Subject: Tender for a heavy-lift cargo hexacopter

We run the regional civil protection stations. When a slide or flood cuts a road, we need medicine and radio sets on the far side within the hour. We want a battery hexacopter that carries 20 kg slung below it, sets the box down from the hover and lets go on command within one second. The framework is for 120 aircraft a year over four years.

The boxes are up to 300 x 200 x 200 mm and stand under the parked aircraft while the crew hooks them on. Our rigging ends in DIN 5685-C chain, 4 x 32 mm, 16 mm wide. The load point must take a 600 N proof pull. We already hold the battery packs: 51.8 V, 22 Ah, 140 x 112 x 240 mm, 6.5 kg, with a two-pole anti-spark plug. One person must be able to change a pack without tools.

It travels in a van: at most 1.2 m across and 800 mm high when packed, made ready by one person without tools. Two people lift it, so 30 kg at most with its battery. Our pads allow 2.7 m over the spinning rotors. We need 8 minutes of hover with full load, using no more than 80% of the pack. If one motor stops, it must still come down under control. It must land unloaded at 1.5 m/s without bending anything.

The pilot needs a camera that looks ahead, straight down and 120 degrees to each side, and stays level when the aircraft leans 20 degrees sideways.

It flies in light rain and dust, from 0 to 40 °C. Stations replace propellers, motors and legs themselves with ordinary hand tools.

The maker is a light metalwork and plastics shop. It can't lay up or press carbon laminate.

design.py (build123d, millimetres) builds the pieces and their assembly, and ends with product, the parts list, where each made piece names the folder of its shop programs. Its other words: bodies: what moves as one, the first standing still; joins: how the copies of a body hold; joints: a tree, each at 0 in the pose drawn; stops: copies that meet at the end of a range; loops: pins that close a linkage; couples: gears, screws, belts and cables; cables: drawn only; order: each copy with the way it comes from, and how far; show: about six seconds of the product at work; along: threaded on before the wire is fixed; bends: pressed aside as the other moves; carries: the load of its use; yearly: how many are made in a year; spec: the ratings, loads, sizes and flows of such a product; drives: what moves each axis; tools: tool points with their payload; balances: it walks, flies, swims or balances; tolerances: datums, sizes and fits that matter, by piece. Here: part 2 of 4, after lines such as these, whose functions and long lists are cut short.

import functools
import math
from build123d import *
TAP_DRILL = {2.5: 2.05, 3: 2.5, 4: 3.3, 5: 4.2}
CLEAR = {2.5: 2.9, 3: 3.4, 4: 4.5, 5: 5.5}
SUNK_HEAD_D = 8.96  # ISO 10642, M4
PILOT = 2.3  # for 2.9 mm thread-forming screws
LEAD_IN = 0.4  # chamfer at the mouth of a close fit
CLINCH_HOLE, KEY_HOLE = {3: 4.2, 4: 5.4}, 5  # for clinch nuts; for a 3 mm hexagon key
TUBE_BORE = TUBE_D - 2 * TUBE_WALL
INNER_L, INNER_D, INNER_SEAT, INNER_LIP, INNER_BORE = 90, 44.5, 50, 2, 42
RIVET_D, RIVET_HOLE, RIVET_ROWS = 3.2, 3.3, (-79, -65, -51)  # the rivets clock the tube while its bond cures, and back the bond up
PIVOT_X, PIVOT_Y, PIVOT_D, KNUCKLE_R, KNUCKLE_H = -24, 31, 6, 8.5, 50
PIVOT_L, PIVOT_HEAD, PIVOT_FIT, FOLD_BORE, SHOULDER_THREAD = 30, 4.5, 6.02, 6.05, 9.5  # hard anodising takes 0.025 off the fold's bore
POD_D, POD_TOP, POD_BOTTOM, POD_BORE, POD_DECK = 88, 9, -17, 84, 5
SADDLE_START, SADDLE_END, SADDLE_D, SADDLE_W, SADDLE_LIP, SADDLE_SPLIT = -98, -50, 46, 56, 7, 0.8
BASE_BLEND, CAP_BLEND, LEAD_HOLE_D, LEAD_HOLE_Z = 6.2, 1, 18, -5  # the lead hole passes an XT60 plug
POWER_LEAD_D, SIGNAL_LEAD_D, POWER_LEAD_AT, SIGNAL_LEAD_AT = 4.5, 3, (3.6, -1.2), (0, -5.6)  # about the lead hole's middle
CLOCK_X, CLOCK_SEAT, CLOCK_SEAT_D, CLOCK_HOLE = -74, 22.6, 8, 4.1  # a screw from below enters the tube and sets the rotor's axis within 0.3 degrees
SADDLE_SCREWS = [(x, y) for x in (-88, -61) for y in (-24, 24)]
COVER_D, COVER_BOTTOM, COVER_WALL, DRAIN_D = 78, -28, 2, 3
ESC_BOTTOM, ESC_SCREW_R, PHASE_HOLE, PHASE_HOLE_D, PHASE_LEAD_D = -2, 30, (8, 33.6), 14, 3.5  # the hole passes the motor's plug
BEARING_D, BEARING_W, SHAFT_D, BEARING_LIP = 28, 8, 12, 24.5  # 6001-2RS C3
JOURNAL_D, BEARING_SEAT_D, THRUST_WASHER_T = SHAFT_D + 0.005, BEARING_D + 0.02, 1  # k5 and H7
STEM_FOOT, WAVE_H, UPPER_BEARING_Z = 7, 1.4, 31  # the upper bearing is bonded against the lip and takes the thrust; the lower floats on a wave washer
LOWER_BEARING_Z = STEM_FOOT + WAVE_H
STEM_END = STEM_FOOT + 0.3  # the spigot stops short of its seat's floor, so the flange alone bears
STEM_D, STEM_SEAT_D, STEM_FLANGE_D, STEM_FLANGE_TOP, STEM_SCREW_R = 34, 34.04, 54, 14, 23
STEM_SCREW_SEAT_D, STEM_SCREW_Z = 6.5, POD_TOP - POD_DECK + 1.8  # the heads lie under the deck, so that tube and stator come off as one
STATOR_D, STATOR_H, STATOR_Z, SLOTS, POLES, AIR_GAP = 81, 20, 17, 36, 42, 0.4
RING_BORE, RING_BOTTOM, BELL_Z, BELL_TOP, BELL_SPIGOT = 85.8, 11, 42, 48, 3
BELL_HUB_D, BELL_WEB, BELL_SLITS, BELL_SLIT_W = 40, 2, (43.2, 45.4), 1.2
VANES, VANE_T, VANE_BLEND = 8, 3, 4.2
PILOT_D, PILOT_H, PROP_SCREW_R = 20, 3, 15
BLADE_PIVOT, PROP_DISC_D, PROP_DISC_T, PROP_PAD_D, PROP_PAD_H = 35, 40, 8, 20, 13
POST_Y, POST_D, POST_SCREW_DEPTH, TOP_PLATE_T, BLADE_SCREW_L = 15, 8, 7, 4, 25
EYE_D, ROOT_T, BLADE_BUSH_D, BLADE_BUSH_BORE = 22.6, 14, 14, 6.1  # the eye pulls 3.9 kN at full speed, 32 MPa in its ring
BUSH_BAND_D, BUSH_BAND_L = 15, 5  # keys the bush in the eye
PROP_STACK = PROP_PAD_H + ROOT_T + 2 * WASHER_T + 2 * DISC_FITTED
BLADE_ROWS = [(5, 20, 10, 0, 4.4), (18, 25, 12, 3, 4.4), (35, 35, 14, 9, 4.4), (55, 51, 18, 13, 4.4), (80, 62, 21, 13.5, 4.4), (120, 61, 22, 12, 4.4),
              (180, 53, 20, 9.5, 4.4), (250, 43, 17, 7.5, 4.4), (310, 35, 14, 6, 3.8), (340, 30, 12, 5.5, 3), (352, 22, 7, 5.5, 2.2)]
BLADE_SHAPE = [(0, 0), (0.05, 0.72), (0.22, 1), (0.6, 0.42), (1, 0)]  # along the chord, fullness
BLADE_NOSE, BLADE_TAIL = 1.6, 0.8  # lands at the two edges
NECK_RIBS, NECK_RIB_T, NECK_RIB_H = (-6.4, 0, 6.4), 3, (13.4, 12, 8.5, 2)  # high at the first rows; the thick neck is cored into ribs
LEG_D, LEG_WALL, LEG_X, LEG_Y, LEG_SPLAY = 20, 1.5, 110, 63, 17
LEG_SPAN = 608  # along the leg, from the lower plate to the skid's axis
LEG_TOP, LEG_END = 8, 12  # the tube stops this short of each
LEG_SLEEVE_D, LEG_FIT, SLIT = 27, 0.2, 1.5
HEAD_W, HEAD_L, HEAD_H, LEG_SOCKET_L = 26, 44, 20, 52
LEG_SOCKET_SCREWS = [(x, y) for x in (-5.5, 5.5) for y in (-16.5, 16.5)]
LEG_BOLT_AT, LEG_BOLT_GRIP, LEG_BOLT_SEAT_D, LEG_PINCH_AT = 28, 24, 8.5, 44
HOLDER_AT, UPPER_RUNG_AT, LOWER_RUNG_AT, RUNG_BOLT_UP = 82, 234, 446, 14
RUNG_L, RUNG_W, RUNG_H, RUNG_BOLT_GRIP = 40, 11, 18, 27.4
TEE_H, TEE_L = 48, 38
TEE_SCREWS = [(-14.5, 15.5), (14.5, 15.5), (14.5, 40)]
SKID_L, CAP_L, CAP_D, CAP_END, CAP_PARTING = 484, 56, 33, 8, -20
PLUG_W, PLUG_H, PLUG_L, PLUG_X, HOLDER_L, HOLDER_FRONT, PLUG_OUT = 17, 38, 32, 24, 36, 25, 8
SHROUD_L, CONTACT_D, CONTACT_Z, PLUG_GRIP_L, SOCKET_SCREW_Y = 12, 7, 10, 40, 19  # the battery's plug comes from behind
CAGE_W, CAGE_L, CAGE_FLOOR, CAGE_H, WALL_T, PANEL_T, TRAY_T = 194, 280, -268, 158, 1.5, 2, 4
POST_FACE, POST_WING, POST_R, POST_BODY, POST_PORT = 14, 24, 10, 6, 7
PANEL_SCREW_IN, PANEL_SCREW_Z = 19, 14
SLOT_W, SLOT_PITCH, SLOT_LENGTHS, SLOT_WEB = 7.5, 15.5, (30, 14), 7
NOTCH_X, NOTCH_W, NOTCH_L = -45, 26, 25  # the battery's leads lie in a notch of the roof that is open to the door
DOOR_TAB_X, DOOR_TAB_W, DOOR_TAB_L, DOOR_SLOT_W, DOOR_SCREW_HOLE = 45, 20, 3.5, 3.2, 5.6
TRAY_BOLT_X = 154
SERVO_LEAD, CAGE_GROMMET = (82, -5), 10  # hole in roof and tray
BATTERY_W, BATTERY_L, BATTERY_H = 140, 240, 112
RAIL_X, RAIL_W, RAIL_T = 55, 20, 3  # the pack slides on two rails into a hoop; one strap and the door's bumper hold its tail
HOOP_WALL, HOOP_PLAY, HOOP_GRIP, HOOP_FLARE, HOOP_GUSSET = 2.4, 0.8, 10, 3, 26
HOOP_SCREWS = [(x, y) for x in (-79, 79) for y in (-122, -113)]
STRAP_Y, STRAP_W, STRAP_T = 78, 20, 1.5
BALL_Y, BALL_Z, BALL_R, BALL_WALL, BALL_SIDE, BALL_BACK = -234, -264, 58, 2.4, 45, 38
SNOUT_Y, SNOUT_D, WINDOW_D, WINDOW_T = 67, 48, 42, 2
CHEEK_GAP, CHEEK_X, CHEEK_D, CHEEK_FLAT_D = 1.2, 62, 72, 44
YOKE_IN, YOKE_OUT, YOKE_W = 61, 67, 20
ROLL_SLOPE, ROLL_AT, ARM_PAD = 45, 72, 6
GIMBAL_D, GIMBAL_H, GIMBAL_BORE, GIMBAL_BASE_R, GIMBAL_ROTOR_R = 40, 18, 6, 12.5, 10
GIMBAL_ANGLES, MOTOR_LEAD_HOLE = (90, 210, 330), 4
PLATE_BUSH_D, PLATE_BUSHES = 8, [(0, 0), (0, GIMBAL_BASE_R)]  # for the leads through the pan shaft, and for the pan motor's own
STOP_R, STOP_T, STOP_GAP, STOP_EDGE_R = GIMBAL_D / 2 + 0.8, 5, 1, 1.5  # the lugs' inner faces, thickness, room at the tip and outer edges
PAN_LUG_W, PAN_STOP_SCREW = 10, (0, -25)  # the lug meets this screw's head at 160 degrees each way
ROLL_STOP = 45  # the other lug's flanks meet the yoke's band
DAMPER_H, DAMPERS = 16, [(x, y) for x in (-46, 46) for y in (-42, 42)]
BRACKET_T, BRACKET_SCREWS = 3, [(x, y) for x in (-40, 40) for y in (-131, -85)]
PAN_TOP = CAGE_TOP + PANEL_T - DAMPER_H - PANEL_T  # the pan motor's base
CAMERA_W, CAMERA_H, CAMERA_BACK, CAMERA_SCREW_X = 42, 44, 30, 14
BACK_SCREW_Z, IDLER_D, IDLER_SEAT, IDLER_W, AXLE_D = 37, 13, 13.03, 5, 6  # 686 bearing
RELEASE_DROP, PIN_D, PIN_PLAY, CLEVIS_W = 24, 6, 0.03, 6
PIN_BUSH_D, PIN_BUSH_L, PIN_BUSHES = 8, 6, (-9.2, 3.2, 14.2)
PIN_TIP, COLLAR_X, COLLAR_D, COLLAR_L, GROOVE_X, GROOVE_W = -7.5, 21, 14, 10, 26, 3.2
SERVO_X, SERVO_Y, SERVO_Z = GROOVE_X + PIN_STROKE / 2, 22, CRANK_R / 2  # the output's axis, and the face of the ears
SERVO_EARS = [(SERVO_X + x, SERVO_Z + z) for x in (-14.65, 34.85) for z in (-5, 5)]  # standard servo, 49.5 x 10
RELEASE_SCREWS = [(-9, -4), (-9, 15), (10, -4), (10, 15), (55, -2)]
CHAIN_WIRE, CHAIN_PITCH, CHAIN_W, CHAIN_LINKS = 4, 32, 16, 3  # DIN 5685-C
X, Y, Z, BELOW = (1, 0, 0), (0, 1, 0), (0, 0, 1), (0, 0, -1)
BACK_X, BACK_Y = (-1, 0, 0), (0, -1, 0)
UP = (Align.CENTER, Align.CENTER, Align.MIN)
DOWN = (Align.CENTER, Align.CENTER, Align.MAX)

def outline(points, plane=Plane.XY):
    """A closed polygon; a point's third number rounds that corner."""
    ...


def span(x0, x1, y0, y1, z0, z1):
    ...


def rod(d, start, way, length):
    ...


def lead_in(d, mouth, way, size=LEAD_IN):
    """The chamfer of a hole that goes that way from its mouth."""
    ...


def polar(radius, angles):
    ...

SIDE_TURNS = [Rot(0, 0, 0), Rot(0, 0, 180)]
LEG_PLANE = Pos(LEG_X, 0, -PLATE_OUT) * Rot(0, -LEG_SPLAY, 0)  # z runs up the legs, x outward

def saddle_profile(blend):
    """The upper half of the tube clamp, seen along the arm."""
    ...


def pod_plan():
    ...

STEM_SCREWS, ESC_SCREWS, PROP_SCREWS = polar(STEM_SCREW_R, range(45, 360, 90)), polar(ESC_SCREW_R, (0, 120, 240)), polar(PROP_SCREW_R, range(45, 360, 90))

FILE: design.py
def make_pod_base():
    with BuildPart() as base:
        extrude(Pos(0, 0, POD_BOTTOM) * pod_plan(), amount=POD_TOP - POD_BOTTOM, dir=(0, 0, 1))
        extrude(Pos(SADDLE_START, 0, 0) * Rot(180, 0, 0) * saddle_profile(BASE_BLEND), amount=SADDLE_END - SADDLE_START, dir=(1, 0, 0))
        with Locations((0, 0, POD_TOP - POD_DECK)):  # room for the speed controller
            Cylinder(POD_BORE / 2, 30, align=DOWN, mode=Mode.SUBTRACT)
        with Locations((0, 0, STEM_FOOT)):
            Cylinder(STEM_SEAT_D / 2, 5, align=UP, mode=Mode.SUBTRACT)
        Hole(BEARING_LIP / 2)
        with Locations(*ESC_SCREWS):
            Hole(3 / 2)
        with Locations(*[(x, y, STEM_SCREW_Z) for x, y in STEM_SCREWS]):
            Cylinder(STEM_SCREW_SEAT_D / 2, POD_DECK, align=DOWN, mode=Mode.SUBTRACT)
            Hole(CLEAR[3] / 2)
        with Locations(PHASE_HOLE):
            Hole(PHASE_HOLE_D / 2)
        with Locations(*SADDLE_SCREWS):
            Hole(4 / 2)
        add(rod(LEAD_HOLE_D, (SADDLE_END, 0, LEAD_HOLE_Z), (1, 0, 0), 15), mode=Mode.SUBTRACT)
        add([rod(4, (CLOCK_X, 0, 0), BELOW, SADDLE_D), rod(CLOCK_SEAT_D, (CLOCK_X, 0, -CLOCK_SEAT), BELOW, 2)], mode=Mode.SUBTRACT)
    return base.part


def make_tube_plug():
    """Along z, from the tube's end, with y up; it shuts the tube, lines the pod's lead hole and grips the three leads.

    A knife cut from the rim to the holes lets it open over leads that have their plugs on; the cut is left out
    """
    rim, bush, (across, up) = TUBE_BORE / 2 + 0.35, LEAD_HOLE_D / 2 + 0.2, POWER_LEAD_AT
    with BuildPart() as plug:
        revolve(outline([(0, 0), (rim, 0), (rim, -5), (rim - 1, -7), (rim - 2.6, -7), (rim - 2.8, -2.5, 1), (0, -2.5)], Plane.XZ), Axis.Z)
        with Locations((0, LEAD_HOLE_Z)):
            Cone(bush, bush - 0.3, 8, align=UP)
            with Locations((across, up), (-across, up)):
                Hole(0.45 * POWER_LEAD_D)
            with Locations(SIGNAL_LEAD_AT):
                Hole(0.45 * SIGNAL_LEAD_D)
    return plug.part


CAP_GAP, CAP_NOTCHES, CAP_NOTCH_W, CAP_NOTCH_Z = 0.5, (-83, -66), 6, 21.8


def make_pod_cap():
    with BuildPart() as cap:
        extrude(Pos(SADDLE_START, 0, 0) * saddle_profile(CAP_BLEND), amount=SADDLE_END - CAP_GAP - SADDLE_START, dir=(1, 0, 0))
        with Locations(*[(x, y, SADDLE_LIP) for x, y in SADDLE_SCREWS]):
            Cylinder(4, 20, align=UP, mode=Mode.SUBTRACT)
            Hole(CLEAR[4] / 2)
        with Locations(*[(x, 0, CAP_NOTCH_Z) for x in CAP_NOTCHES]):
            Box(CAP_NOTCH_W, 30, 5, align=UP, mode=Mode.SUBTRACT)
    return cap.part


COVER_TOP = POD_BOTTOM + 3


def make_pod_cover():
    r, top, floor = COVER_D / 2, POD_BORE / 2 - 0.15, COVER_BOTTOM + COVER_WALL
    with BuildPart() as cover:
        revolve(outline([(0, COVER_BOTTOM), (r, COVER_BOTTOM, 3), (top, COVER_TOP - 2.5), (top, COVER_TOP), (top - COVER_WALL, COVER_TOP), (r - COVER_WALL + 0.1, floor, 1), (0, floor)], Plane.XZ), Axis.Z)
        with Locations(*[(x, y, floor) for x, y in ESC_SCREWS]):  # wells for the screws
            Cone(5.3, 4.7, ESC_BOTTOM - floor, align=UP)
        with Locations(*[(x, y, COVER_BOTTOM) for x, y in ESC_SCREWS]):
            Cone(3.7, 3.1, ESC_BOTTOM - COVER_WALL - COVER_BOTTOM, align=UP, mode=Mode.SUBTRACT)
            Hole(CLEAR[3] / 2)
        Hole(DRAIN_D / 2)
    return cover.part


STEM_TOP = UPPER_BEARING_Z + BEARING_W + 2
STEM_OUTSIDE = [(STEM_D / 2 - LEAD_IN, STEM_END), (STEM_D / 2, STEM_END + LEAD_IN), (STEM_D / 2, POD_TOP), (STEM_FLANGE_D / 2, POD_TOP), (STEM_FLANGE_D / 2, STEM_FLANGE_TOP),
                (STEM_D / 2 + 2, STEM_FLANGE_TOP), (STEM_D / 2 + 2, STATOR_Z), (STEM_D / 2, STATOR_Z), (STEM_D / 2, STEM_TOP - 0.6), (STEM_D / 2 - 0.6, STEM_TOP)]
STEM_INSIDE = [(BEARING_LIP / 2, STEM_TOP), (BEARING_LIP / 2, STEM_TOP - 2), (BEARING_SEAT_D / 2, STEM_TOP - 2), (BEARING_SEAT_D / 2, STEM_END + 0.5), (BEARING_D / 2 + 0.5, STEM_END)]


def make_bearing_tube():
    with BuildPart() as tube:
        revolve(outline(STEM_OUTSIDE + STEM_INSIDE, Plane.XZ), Axis.Z)
        with Locations(*STEM_SCREWS):
            Hole(3 / 2)
    return tube.part


SPACER_L, SPACER_D, SPACER_BORE = UPPER_BEARING_Z - LOWER_BEARING_Z - BEARING_W, 16, SHAFT_D + 0.3
SPACER_FLANGE_D, SPACER_FLANGE_T = BEARING_D - 0.7, 1.4


def make_shaft_spacer():
    """Between the inner rings, so that the shaft's screw doesn't clamp through the balls; its flange centres it until the shaft is in."""
    with BuildPart() as spacer:
        Cylinder(SPACER_D / 2, SPACER_L, align=UP)
        with Locations((0, 0, SPACER_L / 2)):
            Cylinder(SPACER_FLANGE_D / 2, SPACER_FLANGE_T)
        Hole(SPACER_BORE / 2)
    return spacer.part


SHAFT_END, SHAFT_TAP = LOWER_BEARING_Z + 0.2, 12
SHAFT_OUTSIDE = [(SHAFT_D / 2 - 0.5, SHAFT_END), (JOURNAL_D / 2, SHAFT_END + 1), (JOURNAL_D / 2, BELL_TOP), (PILOT_D / 2, BELL_TOP), (PILOT_D / 2, BELL_TOP + PILOT_H - 0.5), (PILOT_D / 2 - 0.5, BELL_TOP + PILOT_H)]


def make_motor_shaft():
    with BuildPart() as shaft:
        hole = [(0, SHAFT_END + SHAFT_TAP + 4.2), (TAP_DRILL[5] / 2, SHAFT_END + SHAFT_TAP + 3), (TAP_DRILL[5] / 2, SHAFT_END + SHAFT_TAP), (2.5, SHAFT_END + SHAFT_TAP), (2.5, SHAFT_END)]
        revolve(outline([*SHAFT_OUTSIDE, (0, BELL_TOP + PILOT_H), *hole], Plane.XZ), Axis.Z)
    return shaft.part


BELL_LOW, BELL_BORE, BELL_BOSS_D, BELL_RIM_D, BELL_SPIGOT_D = BELL_Z - BELL_SPIGOT, JOURNAL_D - 0.03, 16.5, 82, RING_BORE - 0.06


VANE_FOOT, BELL_SLIT_ROOT = BELL_Z - 0.5, BELL_RIM_D - 1.6


def fan_channels():
    with BuildSketch() as channels:
        Circle(BELL_RIM_D / 2)
        Circle(BELL_HUB_D / 2, mode=Mode.SUBTRACT)
        with PolarLocations(BELL_RIM_D / 4, VANES):
            Rectangle(BELL_RIM_D / 2 + 2, VANE_T, mode=Mode.SUBTRACT)
        fillet(channels.vertices(), VANE_BLEND)
    return channels.sketch


def make_motor_bell():
    r = POD_D / 2
    with BuildPart() as bell:
        revolve(outline([(BELL_BORE / 2, BELL_LOW), (BELL_BOSS_D / 2, BELL_LOW), (BELL_BOSS_D / 2, VANE_FOOT), (BELL_RIM_D / 2, VANE_FOOT), (BELL_RIM_D / 2, BELL_LOW),
                         (BELL_SPIGOT_D / 2 - LEAD_IN, BELL_LOW), (BELL_SPIGOT_D / 2, BELL_LOW + LEAD_IN), (BELL_SPIGOT_D / 2, BELL_Z), (r, BELL_Z), (r, BELL_TOP - 1), (r - 1, BELL_TOP),
                         (BELL_BORE / 2 + LEAD_IN, BELL_TOP), (BELL_BORE / 2, BELL_TOP - LEAD_IN)], Plane.XZ), Axis.Z)
        extrude(Pos(0, 0, VANE_FOOT) * fan_channels(), amount=BELL_TOP - BELL_WEB - VANE_FOOT, dir=Z, mode=Mode.SUBTRACT)
        for z in BELL_SLITS:
            with BuildSketch(Plane.XY.offset(z)):
                Circle(r + 1)
                Circle(BELL_SLIT_ROOT / 2, mode=Mode.SUBTRACT)
            extrude(amount=BELL_SLIT_W / 2, both=True, mode=Mode.SUBTRACT)
        with Locations(*PROP_SCREWS):
            Hole(4 / 2)
    return bell.part


def prop_hub_plan():
    with BuildSketch() as plan:
        Circle(PROP_DISC_D / 2)
        SlotCenterToCenter(2 * BLADE_PIVOT, PROP_PAD_D)
        fillet([v for v in plan.vertices() if 1 < abs(v.X) < PROP_DISC_D / 2 - 1], 6)
    return plan.sketch


BLADE_PIVOTS, PROP_POSTS = [(BLADE_PIVOT, 0), (-BLADE_PIVOT, 0)], [(0, POST_Y), (0, -POST_Y)]
BLADE_SEAT, BLADE_SEAT_D, PILOT_BORE = PROP_STACK + TOP_PLATE_T - BLADE_SCREW_L, PIVOT_D, PILOT_D + 0.06


def make_prop_hub():
    with BuildPart() as hub:
        extrude(prop_hub_plan(), amount=PROP_DISC_T)
        with Locations(*BLADE_PIVOTS):
            Cylinder(PROP_PAD_D / 2, PROP_PAD_H, align=UP)
        with Locations(*PROP_POSTS):
            Cylinder(POST_D / 2, PROP_STACK, align=UP)
        with Locations(*[(x, y, PROP_STACK) for x, y in PROP_POSTS]):
            Hole(3 / 2, POST_SCREW_DEPTH)
        with Locations(*[(x, y, PROP_PAD_H) for x, y in BLADE_PIVOTS]):
            CounterBoreHole(5 / 2, BLADE_SEAT_D / 2, PROP_PAD_H - BLADE_SEAT)
        with Locations(*PROP_SCREWS):
            Hole(CLEAR[4] / 2)
        Hole(PILOT_BORE / 2)
    return hub.part


def make_prop_plate():
    x, y = BLADE_PIVOT, PROP_DISC_D / 2
    with BuildPart() as plate:
        with BuildSketch():
            SlotCenterToCenter(2 * x, PROP_PAD_D - 2)
            add(outline([(-x + 4, -8), (-11, -y, 5), (11, -y, 5), (x - 4, -8), (x - 4, 8), (11, y, 5), (-11, y, 5), (-x + 4, 8)]))
            with Locations((-13.5, 0), (13.5, 0)):
                SlotOverall(20, 6, mode=Mode.SUBTRACT)
            with Locations(*BLADE_PIVOTS):
                Circle(PIVOT_FIT / 2, mode=Mode.SUBTRACT)
            with Locations(*PROP_POSTS):
                Circle(CLEAR[3] / 2, mode=Mode.SUBTRACT)
            with Locations(*PROP_SCREWS):  # the screws pass through, so the propeller comes off whole
                Circle(CAP_HEAD[4][0] / 2 + 0.25, mode=Mode.SUBTRACT)
        extrude(amount=TOP_PLATE_T)
    return plate.part


def blade_point(row, along, lift):
    """A point of a blade's section: along the chord from the leading edge (0 to 1), and above the chord."""
    x, chord, lead, angle, _ = row
    return Vector(x, lead - along * chord, (lead - along * chord) * math.tan(math.radians(angle)) + lift)


def blade_line(row, side):
    """The upper (side 1) or lower (-1) face of a section, or its camber line (0)."""
    thick, camber = row[4], 0.03 * row[1] * min(row[3] / 5, 1)
    land = lambda u: BLADE_NOSE + (BLADE_TAIL - BLADE_NOSE) * u
    points = [blade_point(row, u, 4 * camber * u * (1 - u) + side * (land(u) + (thick - land(u)) * f) / 2) for u, f in BLADE_SHAPE]
    return Edge.make_spline(points, parameters=[0, 0.12, 0.33, 0.66, 1])


def blade_section(row):
    top, bottom = blade_line(row, 1), blade_line(row, -1)
    return Wire([top, Edge.make_line(top @ 1, bottom @ 1), bottom, Edge.make_line(bottom @ 0, top @ 0)])


def rib_section(row, y, high):
    """A rib stands on both faces of the blade, and is thickest at the camber line."""
    middle = min((blade_line(row, 0) @ (k / 100) for k in range(101)), key=lambda p: abs(p.Y - y)).Z
    root, tip = NECK_RIB_T / 2, NECK_RIB_T / 2 - high / 2 * math.tan(math.radians(1.5))
    corners = [(root, 0), (tip, high / 2), (-tip, high / 2), (-root, 0), (-tip, -high / 2), (tip, -high / 2)]
    return Wire.make_polygon([(row[0], y + u, middle + v) for u, v in corners])


BLADE_BUSH_OUTSIDE = [(BLADE_BUSH_D / 2, ROOT_T / 2), (BLADE_BUSH_D / 2, BUSH_BAND_L / 2), (BUSH_BAND_D / 2, BUSH_BAND_L / 2)]
BLADE_BUSH_OUTSIDE += [(r, -z) for r, z in BLADE_BUSH_OUTSIDE[::-1]]
BLADE_BUSH_INSIDE = [(BLADE_BUSH_BORE / 2 + LEAD_IN, -ROOT_T / 2), (BLADE_BUSH_BORE / 2, LEAD_IN - ROOT_T / 2), (BLADE_BUSH_BORE / 2, ROOT_T / 2 - LEAD_IN), (BLADE_BUSH_BORE / 2 + LEAD_IN, ROOT_T / 2)]


def make_blade_bush():
    """The mould shuts on its ends, so its turned length sets the friction springs."""
    with BuildPart() as bush:
        revolve(outline(BLADE_BUSH_OUTSIDE + BLADE_BUSH_INSIDE, Plane.XZ), Axis.Z)
    return bush.part


def make_blade_ccw():
    """Moulded round its bush. Blades are weighed, paired within 0.2 g and balanced on their hub."""
    with BuildPart() as blade:
        add(Solid.make_loft([blade_section(row) for row in BLADE_ROWS]))
        for y in NECK_RIBS:
            add(Solid.make_loft([rib_section(row, y, high) for row, high in zip(BLADE_ROWS, NECK_RIB_H)], ruled=True))
        with BuildSketch():
            Circle(EYE_D / 2)
        extrude(amount=ROOT_T / 2, both=True, taper=1.5)
        revolve(outline([(0, ROOT_T / 2), *BLADE_BUSH_OUTSIDE, (0, -ROOT_T / 2)], Plane.XZ), Axis.Z, mode=Mode.SUBTRACT)
    return blade.part


def make_blade_cw():
    with BuildPart() as blade:
        add(mirror(make_blade_ccw(), Plane.XZ, mode=Mode.PRIVATE))
    return blade.part


# ======== Landing gear; z runs up the leg, x outward
LEG_SOCKET_TOP = Plane((0, 0, 0), x_dir=(math.cos(math.radians(LEG_SPLAY)), 0, -math.sin(math.radians(LEG_SPLAY))), z_dir=(math.sin(math.radians(LEG_SPLAY)), 0, math.cos(math.radians(LEG_SPLAY))))
LUG_Y, LUG_W, SLIT_D, SLIT_END = 16.8, 14, 40, (29, -34)  # the slit ends as a slitting saw leaves it
LEG_BORE, LEG_LEAD_IN, LEG_SOCKET_TAP = LEG_D + 0.05, 0.8, 11


def leg_socket_plan():
    with BuildSketch() as plan:
        Circle(HEAD_W / 2)
        with Locations((0, HEAD_L / 4)):
            RectangleRounded(LUG_W, HEAD_L / 2, 1)
        fillet([v for v in plan.vertices() if abs(abs(v.X) - LUG_W / 2) < 0.01 and v.Y < HEAD_W / 2], 4.2)
    return plan.sketch


def leg_socket_head():
    with BuildSketch() as head:
        RectangleRounded(HEAD_W, HEAD_L, 6)
    return head.sketch


def make_leg_socket():
    with BuildPart() as socket:
        extrude(Pos(0, 0, -HEAD_H) * leg_socket_head(), amount=HEAD_H + 6)
        split(bisect_by=LEG_SOCKET_TOP, keep=Keep.BOTTOM)
        extrude(Pos(0, 0, -LEG_SOCKET_L) * leg_socket_plan(), amount=LEG_SOCKET_L - HEAD_H, dir=(0, 0, 1))
        with Locations((0, 0, -LEG_TOP)):
            Cylinder(LEG_BORE / 2, LEG_SOCKET_L, align=DOWN, mode=Mode.SUBTRACT)
        add(lead_in(LEG_BORE, (0, 0, -LEG_SOCKET_L), Z, LEG_LEAD_IN), mode=Mode.SUBTRACT)
        with BuildSketch(Plane.YZ):
            with Locations((SLIT_END[0], SLIT_END[1] - 20)):
                SlotCenterToCenter(40, SLIT_D, rotation=90)
        extrude(amount=SLIT / 2, both=True, mode=Mode.SUBTRACT)
        add(rod(CLEAR[4], (0, LUG_Y, -LEG_PINCH_AT), (1, 0, 0), 10), mode=Mode.SUBTRACT)
        add(rod(4, (0, LUG_Y, -LEG_PINCH_AT), (-1, 0, 0), 10), mode=Mode.SUBTRACT)
        add(rod(4.2, (-20, 0, -LEG_BOLT_AT), (1, 0, 0), 40), mode=Mode.SUBTRACT)
        add([rod(LEG_BOLT_SEAT_D, (s * LEG_BOLT_GRIP / 2, 0, -LEG_BOLT_AT), (s, 0, 0), 3) for s in (1, -1)], mode=Mode.SUBTRACT)
        add([LEG_SOCKET_TOP.location * rod(4, (x, y, 0), (0, 0, -1), LEG_SOCKET_TAP) for x, y in LEG_SOCKET_SCREWS], mode=Mode.SUBTRACT)
    return socket.part


LEG_HOLES = [((-LEG_D / 2, 0, -LEG_BOLT_AT), (1, 0, 0)), ((0, -LEG_D / 2, RUNG_BOLT_UP - UPPER_RUNG_AT), (0, 1, 0))]


def make_leg():
    with BuildPart() as leg:
        with BuildSketch(Plane.XY.offset(-LEG_TOP)):
            Circle(LEG_D / 2)
            Circle(LEG_D / 2 - LEG_WALL, mode=Mode.SUBTRACT)
        extrude(amount=LEG_TOP + LEG_END - LEG_SPAN)
        add([rod(4.2, Vector(start) - Vector(way), way, LEG_D + 2) for start, way in LEG_HOLES], mode=Mode.SUBTRACT)
    return leg.part


def make_skid():
    with BuildPart() as skid:
        with BuildSketch(Plane.XZ):
            Circle(LEG_D / 2)
            Circle(LEG_D / 2 - LEG_WALL, mode=Mode.SUBTRACT)
        extrude(amount=SKID_L / 2, both=True)
    return skid.part


EAR_X, EAR_W, EAR_SEAT, EAR_SCREW_L = 15.5, 18, 4, 13
RUNG_ENDS = [Pos(0, -LEG_Y, 0) * Rot(180, 0, 0), Pos(0, LEG_Y, 0)]  # the screws' heads face outward


def pinch_sleeve(length, reach=1):
    """A slit sleeve for the leg with an ear toward +x (reach -1: toward -x), and what is cut from it."""
    with BuildPart() as sleeve:
        Cylinder(LEG_SLEEVE_D / 2, length)
        chamfer(sleeve.edges().filter_by(GeomType.CIRCLE), 0.8)
        with BuildSketch(Plane.XZ):
            with Locations((reach * (EAR_X - 4), 0)):
                SlotCenterToCenter(8, 9)
        extrude(amount=EAR_W / 2, both=True)
    x = reach * EAR_X
    cuts = [rod(LEG_D + LEG_FIT, (0, 0, -length), (0, 0, 1), 2 * length), span(min(0, 2 * x), max(0, 2 * x), -SLIT / 2, SLIT / 2, -length, length),
            rod(3.1, (x, 0, 0), (0, 1, 0), 10), rod(PILOT, (x, 0, 0), (0, -1, 0), 10), rod(6, (x, EAR_SEAT, 0), (0, 1, 0), 10)]
    return sleeve.part, cuts


def rung(reach):
    sleeve, cuts = pinch_sleeve(RUNG_L, reach)
    ends = RUNG_ENDS
    with BuildPart() as bar:
        Box(RUNG_W, 2 * LEG_Y, RUNG_H)
        fillet(bar.edges().filter_by(Axis.Y), 1.5)
        with Locations((0, 0, RUNG_H / 2)), GridLocations(0, 15, 1, 6):  # pockets between cross ribs
            Box(RUNG_W - 4.4, 12.5, RUNG_H - 2.5, align=DOWN, mode=Mode.SUBTRACT)
        add([end * sleeve for end in ends])
    return bar.part, [end * cut for end in ends for cut in cuts]


def make_lower_rung():
    bar, cuts = rung(-1)
    with BuildPart() as part:
        add(bar)
        add(cuts, mode=Mode.SUBTRACT)
    return part.part


RUNG_TO_HUB = LEG_PLANE * Pos(0, 0, -UPPER_RUNG_AT)
FOOT_H, FOOT_W = 18, 17


def make_upper_rung():
    bar, cuts = rung(1)
    level = RUNG_TO_HUB.inverse()  # the feet stand level, on the tray
    with BuildPart() as part:
        add(bar)
        for y in (-LEG_Y, LEG_Y):
            foot = outline([(TRAY_BOLT_X - 9, CAGE_FLOOR), (TRAY_BOLT_X + 22, CAGE_FLOOR), (TRAY_BOLT_X + 22, CAGE_FLOOR + FOOT_H), (TRAY_BOLT_X - 9, CAGE_FLOOR + FOOT_H, 3)], Plane.XZ.offset(-y))
            extrude(level * foot, amount=FOOT_W / 2, both=True)
            add(rod(9.4, (0, y - RUNG_BOLT_GRIP / 2, RUNG_BOLT_UP), (0, 1, 0), RUNG_BOLT_GRIP))  # flat seats for the cross bolt's washers
            add(level * rod(CLEAR[5], (TRAY_BOLT_X, y, CAGE_FLOOR), (0, 0, 1), FOOT_H), mode=Mode.SUBTRACT)
        add(cuts, mode=Mode.SUBTRACT)
        add([rod(4.2, (0, y - 20, RUNG_BOLT_UP), (0, 1, 0), 40) for y in (-LEG_Y, LEG_Y)], mode=Mode.SUBTRACT)
    return part.part


def make_skid_tee():
    """About the skid's axis. It is slit from the top down to the skid, so that three screws squeeze both tubes."""
    with BuildPart() as tee:
        add(rod(LEG_SLEEVE_D, (0, -TEE_L / 2, 0), (0, 1, 0), TEE_L))
        Cylinder(LEG_SLEEVE_D / 2 - 0.4, TEE_H, align=UP)
        with BuildSketch(Plane.YZ):
            for y, z in TEE_SCREWS:
                with Locations((0.75 * y, z)):
                    SlotCenterToCenter(abs(y) / 2, 8.6)
        extrude(amount=EAR_W / 2, both=True)
        add(rod(LEG_D + LEG_FIT, (0, -TEE_L, 0), (0, 1, 0), 2 * TEE_L), mode=Mode.SUBTRACT)
        with Locations((0, 0, LEG_END)):
            Cylinder((LEG_D + LEG_FIT) / 2, TEE_H, align=UP, mode=Mode.SUBTRACT)
        Box(SLIT, 2 * TEE_L, TEE_H, align=UP, mode=Mode.SUBTRACT)
        for y, z in TEE_SCREWS:
            add([rod(3.1, (0, y, z), (1, 0, 0), 10), rod(PILOT, (0, y, z), (-1, 0, 0), 10), rod(6, (EAR_SEAT, y, z), (1, 0, 0), 10)], mode=Mode.SUBTRACT)
    return tee.part


def make_skid_cap():
    """Along z, from the tube's end; the bore is tight on the tube."""
    r, bore, mouth = CAP_D / 2, LEG_D / 2 - 0.3, CAP_END - CAP_L
    with BuildPart() as cap:
        revolve(outline([(0, CAP_END), (r, CAP_END, 5), (r, -7), (r - 0.8, -8), (r, -9), (r, -26, 8), (bore + 3.2, mouth + 7), (bore + 3.2, mouth, 1), (bore + 0.8, mouth), (bore, mouth + 2), (bore, 0), (0, 0)], Plane.XZ), Axis.Z)
    return cap.part


SOCKET_FRONT = HOLDER_FRONT + PLUG_OUT
SOCKET_MOUTH = SOCKET_FRONT - PLUG_L
SOCKET_LEADS = (SOCKET_MOUTH + SHROUD_L + 5, SOCKET_MOUTH + SHROUD_L + 14)


def plug_section(grow, y, x=0):
    with BuildSketch(Plane.XZ.offset(-y)) as section:
        with Locations((x, 0)):
            RectangleRounded(PLUG_W + 2 * grow, PLUG_H + 2 * grow, 4 + min(grow, 2))
    return section.sketch


def make_plug_holder():
    """The socket slides in from the front with its leads on, stops on a ledge and is held by one screw."""
    sleeve, cuts = pinch_sleeve(PLUG_H + 6, -1)
    with BuildPart() as holder:
        add(sleeve)
        extrude(plug_section(3, HOLDER_FRONT, PLUG_X), amount=HOLDER_L)
        add(span(8, PLUG_X - 8, -8, 8, -15, 15))
        extrude(plug_section(0.15, HOLDER_FRONT, PLUG_X), amount=HOLDER_FRONT - SOCKET_MOUTH, mode=Mode.SUBTRACT)
        extrude(plug_section(-0.8, HOLDER_FRONT, PLUG_X), amount=HOLDER_L, mode=Mode.SUBTRACT)
        add(span(PLUG_X - 4.6, PLUG_X + 4.6, SOCKET_LEADS[0] - 5, HOLDER_FRONT, 0, 30), mode=Mode.SUBTRACT)  # the leads leave upward
        add(rod(3.1, (PLUG_X, SOCKET_SCREW_Y, 0), X, PLUG_W), mode=Mode.SUBTRACT)
        add(cuts, mode=Mode.SUBTRACT)
    return holder.part


# ======== Cage
def slot_pattern(width, height, keep_out=()):
    """Rows of slanting slots, long and short in turn, that meet as chevrons on the middle line: (x, y, length, angle)."""
    slots, c = [], math.sqrt(0.5)
    for row in range(-20, 21):
        across = row * SLOT_PITCH
        half = SLOT_W / 2
        low = max((3 + half) / c + across, -(height / 2 - half) / c - across) - half
        high = min((width / 2 - half) / c + across, (height / 2 - half) / c - across) + half
        k, start = row, low
        while high - start > SLOT_W + 2:
            length = min(SLOT_LENGTHS[k % 2], high - start)
            along = start + length / 2
            x, y = (along - across) * c, (along + across) * c
            for s in (1, -1):
                if all(math.dist((s * x, y), spot) > radius + length / 2 for spot, radius in keep_out):
                    slots.append((s * x, y, length, s * 45))
            k, start = k + 1, start + length + SLOT_WEB
    return slots


def perforations(slots):
    with BuildSketch() as holes:
        add([Pos(x, y) * Rot(0, 0, angle) * Face(slot_wire(length)) for x, y, length, angle in slots], clean=False)
    return holes.sketch


@functools.cache
def slot_wire(length):
    with BuildSketch() as slot:
        SlotOverall(length, SLOT_W)
    return slot.wire()


def panel_screws(side):
    return [(x * (side / 2 - PANEL_SCREW_IN), z * (CAGE_H / 2 - PANEL_SCREW_Z)) for x in (-1, 1) for z in (-1, 1)]


def cage_panel(side, holes, d):
    """Flat, about its middle."""
    with BuildPart() as panel:
        with BuildSketch():
            RectangleRounded(side - 2 * POST_FACE - 0.6, CAGE_H - 0.6, 1)
            with Locations(*holes):
                Circle(d / 2, mode=Mode.SUBTRACT)
        extrude(amount=WALL_T)
        extrude(perforations(slot_pattern(side - 2 * POST_WING - 4, CAGE_H - 18)), amount=WALL_T, mode=Mode.SUBTRACT)
    return panel.part


def make_side_panel():
    return cage_panel(CAGE_L, panel_screws(CAGE_L), CLEAR[3])


def make_end_panel():
    return cage_panel(CAGE_W, panel_screws(CAGE_W), CLEAR[3])


DOOR_SCREWS = panel_screws(CAGE_W)[1::2]


def make_door():
    """The rear panel: its two tabs stand in the tray, and two captive screws shut it."""
    with BuildPart() as door:
        add(cage_panel(CAGE_W, DOOR_SCREWS, DOOR_SCREW_HOLE))
        with BuildSketch():
            with Locations((0, -CAGE_H / 2)), GridLocations(2 * DOOR_TAB_X, 0, 2, 1):
                RectangleRounded(DOOR_TAB_W, 2 * DOOR_TAB_L, 1.5)
        extrude(amount=WALL_T)
    return door.part


def lead_notch(grow):
    with BuildSketch() as notch:
        with Locations((NOTCH_X, CAGE_L / 2)):
            RectangleRounded(NOTCH_W + 2 * grow, 2 * (NOTCH_L + grow), 8 + grow)
    return notch.sketch


def hoop_section(grow, y):
    with BuildSketch(Plane.XZ.offset(-y)) as section:
        RectangleRounded(BATTERY_W + 2 * grow, 2 * (RAIL_T + BATTERY_H + grow), 4 + grow)
    return section.sketch


def make_battery_hoop():
    """It stands on the tray with its back against the front posts; the pack stops on its four gussets."""
    back, stop, outside = POST_BODY - CAGE_L / 2 + 0.2, -BATTERY_L / 2, HOOP_PLAY + HOOP_WALL
    throat, mouth, x, top = stop + HOOP_GRIP, stop + HOOP_GRIP + 2 * HOOP_FLARE, BATTERY_W / 2 + HOOP_PLAY + 1, RAIL_T + BATTERY_H + HOOP_PLAY + 0.5
    with BuildPart() as hoop:
        for grow, mode in ((outside, Mode.ADD), (HOOP_PLAY, Mode.SUBTRACT)):
            loft([hoop_section(grow, back), hoop_section(grow, throat), hoop_section(grow + HOOP_FLARE, mouth)], ruled=True, mode=mode)
        split(bisect_by=Plane.XY)
        for s in (1, -1):
            for z, way in ((top, -1), (0, 1)):
                extrude(outline([(s * x, z, 3), (s * x, z + way * HOOP_GUSSET), (s * (x - HOOP_GUSSET), z)], Plane.XZ.offset(-stop)), amount=HOOP_WALL + 1, dir=BACK_Y)
            add(span(*sorted((s * x, s * (HOOP_SCREWS[-1][0] + 3.5))), HOOP_SCREWS[0][1] - 3.5, HOOP_SCREWS[1][1] + 3.5, 0, 12))
        add([rod(PILOT, (u, v, 0), Z, 12) for u, v in HOOP_SCREWS], mode=Mode.SUBTRACT)
    return hoop.part

POST_PORTS = [(x * (CAGE_W / 2 - POST_PORT), y * (CAGE_L / 2 - POST_PORT)) for x in (-1, 1) for y in (-1, 1)]


def make_cage_roof():
    with BuildPart() as roof:
        with BuildSketch():
            RectangleRounded(CAGE_W, CAGE_L, POST_R)
            add(lead_notch(0), mode=Mode.SUBTRACT)
        extrude(amount=PANEL_T)
        keep_out = [(spot, 5.5) for spot in BRACKET_SCREWS] + [(SERVO_LEAD, CAGE_GROMMET - 2), ((NOTCH_X, CAGE_L / 2 - NOTCH_L / 2), NOTCH_W / 2 + 6)]
        extrude(perforations(slot_pattern(CAGE_W - 28, CAGE_L - 30, keep_out)), amount=PANEL_T, mode=Mode.SUBTRACT)
        for holes, d in ((POST_PORTS, CLEAR[3]), (BRACKET_SCREWS, CLINCH_HOLE[3]), ([SERVO_LEAD], CAGE_GROMMET)):
            with Locations(*holes):
                Hole(d / 2)
    return roof.part


def corner_post_profile():
    """The cage's outer corner is the origin; each wing has a rebate for a panel."""
    half = [(POST_FACE, 0), (POST_FACE, WALL_T), (POST_WING, WALL_T), (POST_WING, POST_BODY, 0.5), (POST_FACE, POST_BODY, 2)]
    return outline([(0, 0, POST_R), *half, *[(p[1], p[0], *p[2:]) for p in half[::-1]]])


POST_TAP = 10


def make_corner_post():
    with BuildPart() as post:
        extrude(corner_post_profile(), amount=CAGE_H, dir=(0, 0, 1))
        add([rod(3, (POST_PORT, POST_PORT, z), (0, 0, 1), POST_TAP) for z in (0, CAGE_H - POST_TAP)], mode=Mode.SUBTRACT)
        for z in (PANEL_SCREW_Z, CAGE_H - PANEL_SCREW_Z):
            add([rod(3, (PANEL_SCREW_IN, 0, z), (0, 1, 0), 8), rod(3, (0, PANEL_SCREW_IN, z), (1, 0, 0), 8)], mode=Mode.SUBTRACT)
    return post.part


TRAY_BOLTS = [(x, y) for x in (-TRAY_BOLT_X, TRAY_BOLT_X) for y in (-LEG_Y, LEG_Y)]
STRAP_X = BATTERY_W / 2 + STRAP_T / 2


def make_tray():
    x, y, tip = CAGE_W / 2, CAGE_L / 2, TRAY_BOLT_X + 9
    quarter = [(x, y, POST_R), (x, LEG_Y + 38, 10), (tip, LEG_Y + 9, 5), (tip, LEG_Y - 9, 5), (x, LEG_Y - 38, 10)]
    half = quarter + [(u, -v, r) for u, v, r in quarter[::-1]]
    with BuildPart() as tray:
        with BuildSketch():
            add(outline(half + [(-u, -v, r) for u, v, r in half]))
            with Locations((0, y)), GridLocations(2 * DOOR_TAB_X, 0, 2, 1):  # ears with slots for the door's tabs
                RectangleRounded(DOOR_TAB_W + 12, 12, 4)
                with Locations((0, 0.3 - DOOR_SLOT_W / 2)):
                    Rectangle(DOOR_TAB_W + 0.6, DOOR_SLOT_W, mode=Mode.SUBTRACT)
            with Locations(*[(u, v) for u in (-37, 37) for v in (-112, 112)]):
                RectangleRounded(64, 36, 8, mode=Mode.SUBTRACT)
            with Locations((-52, 0)):
                RectangleRounded(52, 60, 10, mode=Mode.SUBTRACT)
            with Locations(*[(u, v) for u in (-120, 120) for v in (-LEG_Y, LEG_Y)]):
                SlotOverall(34, 14, mode=Mode.SUBTRACT)
            with Locations(*[(u, STRAP_Y) for u in (-STRAP_X, STRAP_X)]):
                SlotOverall(STRAP_W + 6, 4.5, rotation=90, mode=Mode.SUBTRACT)
        extrude(amount=TRAY_T)
        for holes, d in ((POST_PORTS + HOOP_SCREWS, CLEAR[3]), (TRAY_BOLTS, CLEAR[5]), ([SERVO_LEAD], CAGE_GROMMET)):
            with Locations(*holes):
                Hole(d / 2)
        with Locations(*[(u, v, TRAY_T) for u, v in RELEASE_SCREWS]):  # no head stands up under the battery
            CounterSinkHole(CLEAR[4] / 2, SUNK_HEAD_D / 2, counter_sink_angle=90)
    return tray.part


# ======== Load release
HOUSING_X, HOUSING_Y, HOUSING_LOW, HOUSING_WEB = (-15, 72), (-11, SERVO_Y), -9, 9
SERVO_WINDOW = (COLLAR_X - 0.3, SERVO_X + 31, 5)  # from x, to x, from y
CLEVIS_TOP, CLEVIS_Y = 8, CHAIN_W / 2 + 0.5  # pushed home in this pocket, the link lies with its eye on the pin's line
SWING_TOP, SWING_Y = 1, 15  # below the pocket the link has room to swing
RELEASE_TAP, SERVO_TAP, COLLAR_WAY = 10, 7, 11


def release_housing_plan():
    (x0, x1), (y0, y1), (w0, w1, wy) = HOUSING_X, HOUSING_Y, SERVO_WINDOW
    return outline([(x0, y0, 3), (x1, y0, 3), (x1, y1), (w1, y1), (w1, wy, 4.5), (w0, wy, 4.5), (w0, y1), (x0, y1, 3)])


def make_release_housing():
    (x0, x1), (y0, y1), w0 = HOUSING_X, HOUSING_Y, SERVO_WINDOW[0]
    with BuildPart() as housing:
        extrude(Pos(0, 0, HOUSING_LOW) * release_housing_plan(), amount=RELEASE_DROP - HOUSING_LOW, dir=(0, 0, 1))
        add(span(w0, x1, y0, COLLAR_WAY, HOUSING_LOW, HOUSING_WEB), mode=Mode.SUBTRACT)  # way for the pin's collar
        with BuildSketch(Plane.XY.offset(HOUSING_LOW)):
            with Locations((0, SWING_Y - 20)):
                SlotOverall(40, CLEVIS_W, rotation=90)
        extrude(amount=SWING_TOP - HOUSING_LOW, mode=Mode.SUBTRACT)
        with BuildSketch():
            SlotOverall(2 * CLEVIS_Y, CLEVIS_W, rotation=90)
        extrude(amount=CLEVIS_TOP, mode=Mode.SUBTRACT)
        add([rod(PIN_BUSH_D, (x0, 0, 0), X, w0 - x0), lead_in(PIN_BUSH_D, (x0, 0, 0), X)], mode=Mode.SUBTRACT)  # H7
        add([rod(4, (x, y, RELEASE_DROP), (0, 0, -1), RELEASE_TAP) for x, y in RELEASE_SCREWS], mode=Mode.SUBTRACT)
        add([rod(3, (x, y1, z), (0, -1, 0), SERVO_TAP) for x, z in SERVO_EARS], mode=Mode.SUBTRACT)
    return housing.part


PIN_R = (PIN_D - PIN_PLAY) / 2
PIN_OUTSIDE = [(PIN_TIP, PIN_R - 0.8), (PIN_TIP + 1.5, PIN_R), (COLLAR_X, PIN_R), (COLLAR_X, COLLAR_D / 2), (COLLAR_X + COLLAR_L, COLLAR_D / 2)]


def make_release_pin():
    a, b = GROOVE_X - GROOVE_W / 2, GROOVE_X + GROOVE_W / 2
    with BuildPart() as pin:
        revolve(outline([(PIN_TIP, 0), *PIN_OUTSIDE, (COLLAR_X + COLLAR_L, 0)]), Axis.X)
        revolve(outline([(a, PIN_D / 2), (b, PIN_D / 2), (b, COLLAR_D), (a, COLLAR_D)]), Axis.X, mode=Mode.SUBTRACT)
    return pin.part


# ======== Camera gimbal
def make_camera_bracket():
    """About the pan axis; its tail lies on the cage's roof."""
    tail = max(y for _, y in BRACKET_SCREWS) - BALL_Y + 9
    half = [(56, -52, 10), (56, 52, 10), (50, tail, 8)]
    with BuildPart() as bracket:
        with BuildSketch():
            add(outline([(24, -44, 20), *half, *[(-x, y, r) for x, y, r in half[::-1]], (-24, -44, 20)]))
            for turn in range(4):
                with Locations(Rot(0, 0, 90 * turn)):
                    add(outline([(0, 7, 2), (24, 32, 2), (-24, 32, 2)]), mode=Mode.SUBTRACT)
            with Locations((0, 70)):
                SlotOverall(56, 22, mode=Mode.SUBTRACT)
            with Locations((0, tail - 34)):
                RectangleRounded(58, 46, 10, mode=Mode.SUBTRACT)
            with Locations(*DAMPERS, *[(x, y - BALL_Y) for x, y in BRACKET_SCREWS]):
                Circle(CLEAR[3] / 2, mode=Mode.SUBTRACT)
        extrude(amount=BRACKET_T)
    return bracket.part


def make_gimbal_plate():
    x, y = DAMPERS[-1]
    with BuildPart() as plate:
        with BuildSketch():
            add(outline([(s * u, s * v, r) for s in (1, -1) for u, v, r in ((x + 14, -y - 13, 8), (x - 10, 0, 40), (x + 14, y + 13, 8), (0, y - 4, 40))]))
            with Locations(*PLATE_BUSHES):
                Circle(PLATE_BUSH_D / 2, mode=Mode.SUBTRACT)
        extrude(amount=PANEL_T)
        for holes, d in ((DAMPERS, CLINCH_HOLE[3]), (polar(GIMBAL_BASE_R, [-a for a in GIMBAL_ANGLES]), CLEAR[2.5]), ([PAN_STOP_SCREW], CLEAR[4])):
            with Locations(*holes):
                Hole(d / 2)
    return plate.part


ROLL_FRAME = Rot(-ROLL_SLOPE, 0, 0)  # z is the roll axis, rising aft
PAN_ARM_TOP = PAN_TOP - GIMBAL_H - BALL_Z
ROLL_BACK = ROLL_AT + GIMBAL_H
TILT_FACE = BALL_SIDE + CHEEK_GAP
PAN_MOTOR = Pos(0, 0, PAN_TOP - BALL_Z) * Rot(180, 0, 0)  # each motor stands on its base, with its rotor toward +z
ROLL_MOTOR = ROLL_FRAME * Pos(0, 0, ROLL_BACK) * Rot(180, 0, 0) * Rot(0, 0, 180)
TILT_MOTOR = Pos(TILT_FACE - GIMBAL_H, 0, 0) * ROLL_FRAME * Rot(0, 90, 0) * Rot(0, 0, -90)
BASE_SCREWS, ROTOR_SCREWS = polar(GIMBAL_BASE_R, GIMBAL_ANGLES), polar(GIMBAL_ROTOR_R, GIMBAL_ANGLES)


def motor_holes(motor, spots, z, way, length):
    return [motor * rod(CLEAR[2.5], (x, y, z), (0, 0, way), length) for x, y in spots] + [motor * rod(GIMBAL_BORE + 1, (0, 0, z), (0, 0, way), length)]


def roll_lug_plan():
    """Seen along the roll axis; at each stop one flank lies flat on the side of the yoke's band."""
    turn = math.radians(ROLL_STOP)
    flank = [((y * math.cos(turn) - YOKE_W / 2) / math.sin(turn), y) for y in (STOP_R, STOP_R + STOP_T / 2)]
    half = [*flank, (flank[1][0], STOP_R + STOP_T, STOP_EDGE_R)]
    return outline(half + [(-x, *rest) for x, *rest in half[::-1]])


def make_pan_arm():
    roll_lug, lug_tip = roll_lug_plan(), BALL_R + STOP_GAP
    with BuildPart() as arm:
        add(ROLL_FRAME * span(-11, 11, -76, 0, ROLL_BACK, ROLL_BACK + 12))
        add(span(-30, 30, -30, 60, PAN_ARM_TOP - 0.6, 160), mode=Mode.SUBTRACT)
        add(ROLL_FRAME * span(-12, 12, -20, 1, ROLL_BACK + ARM_PAD, ROLL_BACK + 13), mode=Mode.SUBTRACT)
        add(rod(GIMBAL_D + 2, (0, 0, PAN_ARM_TOP), (0, 0, -1), ARM_PAD))
        add(ROLL_FRAME * rod(GIMBAL_D + 2, (0, 0, ROLL_BACK), (0, 0, 1), ARM_PAD))
        add(span(-PAN_LUG_W / 2, PAN_LUG_W / 2, STOP_R, STOP_R + STOP_T, PAN_ARM_TOP - ARM_PAD / 2, PAN_ARM_TOP + GIMBAL_H - STOP_GAP))  # pan stop
        with BuildSketch(Plane(ROLL_FRAME).offset(ROLL_BACK)):  # the pad runs on to carry the roll stop
            RectangleRounded(roll_lug.bounding_box().size.X, STOP_R + STOP_T, STOP_EDGE_R, align=UP[1:])
        extrude(amount=ARM_PAD)
        with BuildSketch(Plane(ROLL_FRAME).offset(lug_tip)):
            add(roll_lug)
        extrude(amount=ROLL_BACK - lug_tip)
        add(ROLL_FRAME * span(-2.5, 2.5, -64, 0, ROLL_BACK + 3, ROLL_BACK + 13), mode=Mode.SUBTRACT)  # cable channel
        add(ROLL_FRAME * span(-2.5, 2.5, -66, -48, ROLL_BACK - 1, ROLL_BACK + 5), mode=Mode.SUBTRACT)
        add(motor_holes(PAN_MOTOR, ROTOR_SCREWS, GIMBAL_H, 1, ARM_PAD) + motor_holes(ROLL_MOTOR, BASE_SCREWS, 0, -1, ARM_PAD), mode=Mode.SUBTRACT)
        add([PAN_MOTOR * rod(5.5, (x, y, GIMBAL_H + ARM_PAD), (0, 0, 1), 30) for x, y in ROTOR_SCREWS], mode=Mode.SUBTRACT)
    return arm.part


CHEEK_PAD, YOKE_SEAT_D = 8, 5.2


def make_camera_yoke():
    with BuildPart() as cheek:
        with BuildSketch():
            with BuildLine():
                Polyline((TILT_FACE, CHEEK_D / 2), (TILT_FACE, 0), (CHEEK_X, 0), (CHEEK_X, CHEEK_FLAT_D / 2))
                RadiusArc((CHEEK_X, CHEEK_FLAT_D / 2), (TILT_FACE, CHEEK_D / 2), -26)
            make_face()
        revolve(axis=Axis.X)
    with BuildPart() as yoke:
        with BuildSketch(ROLL_FRAME * Plane.XZ):
            Circle(YOKE_OUT)
            Circle(YOKE_IN, mode=Mode.SUBTRACT)
            with Locations((0, 18)):
                Rectangle(2 * CHEEK_X - 2, YOKE_OUT, align=UP[1:], mode=Mode.INTERSECT)
        extrude(amount=YOKE_W / 2, both=True)
        add(ROLL_FRAME * rod(GIMBAL_D, (0, 0, ROLL_AT), (0, 0, -1), ARM_PAD + 2))
        add([side * cheek.part for side in SIDE_TURNS])
        for side in SIDE_TURNS:  # the cheeks are hollow round a boss
            revolve(side * outline([(TILT_FACE, 15), (CHEEK_X - 3, 15), (CHEEK_X - 3, 21), (TILT_FACE + 6, 29.5), (TILT_FACE, 32.5)]), Axis.X, mode=Mode.SUBTRACT)
        with BuildSketch(ROLL_FRAME * Plane.XZ):  # cable groove, down to the tilt motor's shaft
            Circle(YOKE_IN + 3.2)
            Rectangle(TILT_FACE + 10, YOKE_OUT, align=(Align.MIN, Align.MIN), mode=Mode.INTERSECT)
        extrude(amount=2, both=True, mode=Mode.SUBTRACT)
        add(motor_holes(ROLL_MOTOR, ROTOR_SCREWS, GIMBAL_H, 1, 14) + motor_holes(TILT_MOTOR, ROTOR_SCREWS, GIMBAL_H, 1, CHEEK_PAD + 2), mode=Mode.SUBTRACT)
        add([ROLL_MOTOR * rod(YOKE_SEAT_D, (x, y, GIMBAL_H + ARM_PAD), (0, 0, 1), 10) for x, y in ROTOR_SCREWS], mode=Mode.SUBTRACT)
        x, y = ROTOR_SCREWS[1]
        with Locations(ROLL_MOTOR * Pos(x, y / 2, GIMBAL_H + ARM_PAD)):  # the seat beside the cable groove opens into it
            Box(YOKE_SEAT_D, abs(y), 10, align=UP, mode=Mode.SUBTRACT)
        add([TILT_MOTOR * rod(YOKE_SEAT_D, (x, y, GIMBAL_H + CHEEK_PAD), (0, 0, 1), 12) for x, y in ROTOR_SCREWS], mode=Mode.SUBTRACT)
        add(rod(AXLE_D + 0.1, (-CHEEK_X, 0, 0), (1, 0, 0), 20), mode=Mode.SUBTRACT)
    return yoke.part


def ball_body(wall):
    """A sphere that runs out into the lens snout, with flat sides."""
    r, snout, tip = BALL_R - wall, SNOUT_D / 2 - wall, SNOUT_Y - 3 * wall
    turn = math.atan2(snout, tip) + math.acos(r / math.hypot(snout, tip))
    touch = (r * math.sin(turn), -r * math.cos(turn))
    with BuildPart() as body:
        with BuildSketch():
            with BuildLine():
                Polyline((0, r), (0, -tip), (snout, -tip), touch)
                ThreePointArc(touch, (r, 0), (0, r))
            make_face()
        revolve(axis=Axis.Y)
        Box(2 * (BALL_SIDE - wall), 200, 200, mode=Mode.INTERSECT)
    return body.part


BACK_SCREWS = [(0, z) for z in (-BACK_SCREW_Z, BACK_SCREW_Z)]
MOTOR_FLOOR = 2.5  # of the tilt motor's cup


def make_camera_ball():
    outer, room, seat = ball_body(0), ball_body(BALL_WALL), TILT_FACE - GIMBAL_H
    with BuildPart() as inside:
        add(rod(GIMBAL_D + 5.5, (seat - MOTOR_FLOOR, 0, 0), (1, 0, 0), 25))  # cup for the tilt motor
        add(rod(IDLER_D + 6, (-BALL_SIDE, 0, 0), (1, 0, 0), IDLER_W + 2))
        add([span(-4.5, 4.5, BALL_BACK - 12, BALL_BACK, *sorted((s * (BACK_SCREW_Z - 4), s * BALL_R))) for s in (1, -1)])
    with BuildPart() as ball:
        add(outer)
        add(room - inside.part, mode=Mode.SUBTRACT)
        add(span(-70, 70, BALL_BACK, 70, -70, 70), mode=Mode.SUBTRACT)
        add(rod(GIMBAL_D + 1.5, (seat, 0, 0), (1, 0, 0), 25), mode=Mode.SUBTRACT)
        add(motor_holes(TILT_MOTOR, BASE_SCREWS, 0, -1, 80), mode=Mode.SUBTRACT)
        add([TILT_MOTOR * rod(5.5, (x, y, -20), (0, 0, -1), 60) for x, y in BASE_SCREWS], mode=Mode.SUBTRACT)  # ways for the driver
        add(TILT_MOTOR * rod(MOTOR_LEAD_HOLE, (0, -GIMBAL_BASE_R, 0), (0, 0, -1), MOTOR_FLOOR), mode=Mode.SUBTRACT)
        add([rod(IDLER_SEAT, (-BALL_SIDE, 0, 0), (1, 0, 0), IDLER_W), rod(IDLER_D - 2, (-BALL_SIDE, 0, 0), (1, 0, 0), 10)], mode=Mode.SUBTRACT)
        add([rod(WINDOW_D + 0.3, (0, -SNOUT_Y, 0), (0, 1, 0), WINDOW_T + 1.5), rod(WINDOW_D - 5, (0, -SNOUT_Y, 0), (0, 1, 0), 15)], mode=Mode.SUBTRACT)
        add([rod(PILOT, (x, BALL_BACK, z), (0, -1, 0), 10) for x, z in BACK_SCREWS], mode=Mode.SUBTRACT)
    return ball.part


def make_camera_back():
    outer, room = ball_body(0), ball_body(BALL_WALL)
    posts = [(x, 0) for x in (-CAMERA_SCREW_X, CAMERA_SCREW_X)]
    with BuildPart() as inside:
        add([rod(9, (x, BALL_BACK, z), (0, 1, 0), 25) for x, z in BACK_SCREWS + posts])
    with BuildPart() as back:
        add(outer)
        add(room - inside.part, mode=Mode.SUBTRACT)
        add(span(-70, 70, -80, BALL_BACK, -70, 70), mode=Mode.SUBTRACT)
        add([rod(9, (x, CAMERA_BACK, z), (0, 1, 0), BALL_BACK - CAMERA_BACK) for x, z in posts])
        for spots, face in ((BACK_SCREWS, BALL_BACK), (posts, CAMERA_BACK)):
            add([rod(CLEAR[3], (x, face, z), (0, 1, 0), 5) for x, z in spots], mode=Mode.SUBTRACT)
            add([rod(6, (x, face + 2.5, z), (0, 1, 0), 30) for x, z in spots], mode=Mode.SUBTRACT)
    return back.part


# ======== Standard parts; a screw's head bears on z = 0
CAP_HEAD = {2.5: (4.5, 2), 3: (5.5, 2.5), 4: (7, 3), 5: (8.5, 4), 6: (10, 5)}  # ISO 4762: across, key
BUTTON_HEAD = {3: (5.7, 1.65, 2), 4: (7.6, 2.2, 2.5), 5: (9.5, 2.75, 3)}  # ISO 7380: across, high, key
CLINCH_BODY = {3: (6.3, 1.5), 4: (7.9, 2)}  # across, high
WASHER = {4: (4.3, 9, 0.8), 5: (5.3, 10, 1), 6: (6.4, 12, 1.6)}  # ISO 7089: bore, outside, thick
LOCK_NUT = {4: (7, 3.2, 5), 5: (8, 4.7, 6.2)}  # ISO 10511: across flats, hexagon, in all


def keyed(profile, key, top, depth):
    with BuildPart() as screw:
        revolve(outline(profile, Plane.XZ), Axis.Z)
        with BuildSketch(Plane.XY.offset(top)):
            RegularPolygon(key / 2, 6, major_radius=False)
        extrude(amount=-depth, mode=Mode.SUBTRACT)
    return screw.part


def shank(d, length):
    return [(0, -length), (0.38 * d, -length), (d / 2, 0.12 * d - length), (d / 2, 0)]


@functools.cache
def cap_screw(d, length):
    head, key = CAP_HEAD[d]
    return keyed(shank(d, length) + [(head / 2, 0), (head / 2, 0.9 * d), (0.45 * head, d), (0, d)], key, d, 0.55 * d)


@functools.cache
def button_screw(d, length):
    head, high, key = BUTTON_HEAD[d]
    return keyed(shank(d, length) + [(head / 2, 0), (head / 2, 0.15 * high), (0.45 * head, 0.4 * high), (0.23 * head, high), (0, high)], key, high, 0.6 * high)


def countersunk_screw(length):
    """ISO 10642, M4; the top of the head lies on z = 0."""
    return keyed(shank(4, length)[:3] + [(2, 2 - SUNK_HEAD_D / 2), (SUNK_HEAD_D / 2, 0), (0, 0)], 2.5, 0, 1.8)


def make_blind_rivet():
    """As set through socket and tube; the broken mandrel stays in it"""
    r, back = RIVET_D / 2, (TUBE_BORE - INNER_D) / 2
    with BuildPart() as rivet:
        revolve(outline([(0, 0.4), (1, 0.4), (1, 1.3), (2.4, 1.1, 2), (3.35, 0.45), (3.35, 0), (r, 0), (r, back), (2.3, back - 1.3, 1), (r, back - RIVET_D), (1.2, back - 4.5), (0, back - 4.5)], Plane.XZ), Axis.Z)
    return rivet.part


def make_wave_washer():
    """For a 6001 bearing, at its working height; it is 3.4 high unloaded."""
    bore, outside, sheet = 23, 27.6, 0.3
    wave = lambda d: Edge.make_spline([(x, y, (WAVE_H - sheet) / 2 * (1 + math.cos(math.radians(30 * n)))) for n, (x, y) in enumerate(polar(d / 2, range(0, 360, 10)))], periodic=True)
    with BuildPart() as washer:
        extrude(Face.make_surface_from_curves(wave(bore), wave(outside)), amount=sheet, dir=Z)
    return washer.part


@functools.cache
def tapping_screw(length):
    with BuildPart() as screw:
        revolve(outline([(0, -length), (0.3, -length), (1.45, 2.3 - length), (1.45, 0), (2.75, 0), (2.75, 1.4), (1.8, 2.4), (0, 2.4)], Plane.XZ), Axis.Z)
        with Locations((0, 0, 2.4)):
            Box(3, 0.7, 1.3, align=DOWN, mode=Mode.SUBTRACT)
            Box(0.7, 3, 1.3, align=DOWN, mode=Mode.SUBTRACT)
    return screw.part


@functools.cache
def shoulder_screw(length):
    """ISO 7379, 6 mm with M5; the shoulder's end lies on z = 0."""
    top = length + PIVOT_HEAD
    thread = [(0, -SHOULDER_THREAD), (2, -SHOULDER_THREAD), (2.5, 0.5 - SHOULDER_THREAD), (2.5, -2.4), (1.93, -2.4), (1.93, 0)]
    return keyed(thread + [(2.8, 0), (2.99, 0.2), (2.99, length), (5, length), (5, top - 0.4), (4.6, top), (0, top)], 3, top, 2.4)


@functools.cache
def lock_nut(d):
    flats, high, total = LOCK_NUT[d]
    with BuildPart() as nut:
        with BuildSketch():
            RegularPolygon(flats / 2, 6, major_radius=False)
        extrude(amount=high)
        Cylinder(0.46 * flats, total, align=UP)
        Hole(d / 2)
    return nut.part


def ring(bore, outside, high):
    with BuildPart() as part:
        Cylinder(outside / 2, high, align=UP)
        Hole(bore / 2)
    return part.part


def dowel(d, length):
    with BuildPart() as pin:
        Cylinder(d / 2, length, align=UP)
        chamfer(pin.edges().filter_by(GeomType.CIRCLE), d / 10)
    return pin.part


def standoff(length):
    with BuildPart() as post:
        with BuildSketch():
            RegularPolygon(2.75, 6, major_radius=False, rotation=30)
        extrude(amount=length)
        Cylinder(1.5, 6, align=DOWN)
        with Locations((0, 0, length)):
            Hole(1.5, 6)
    return post.part
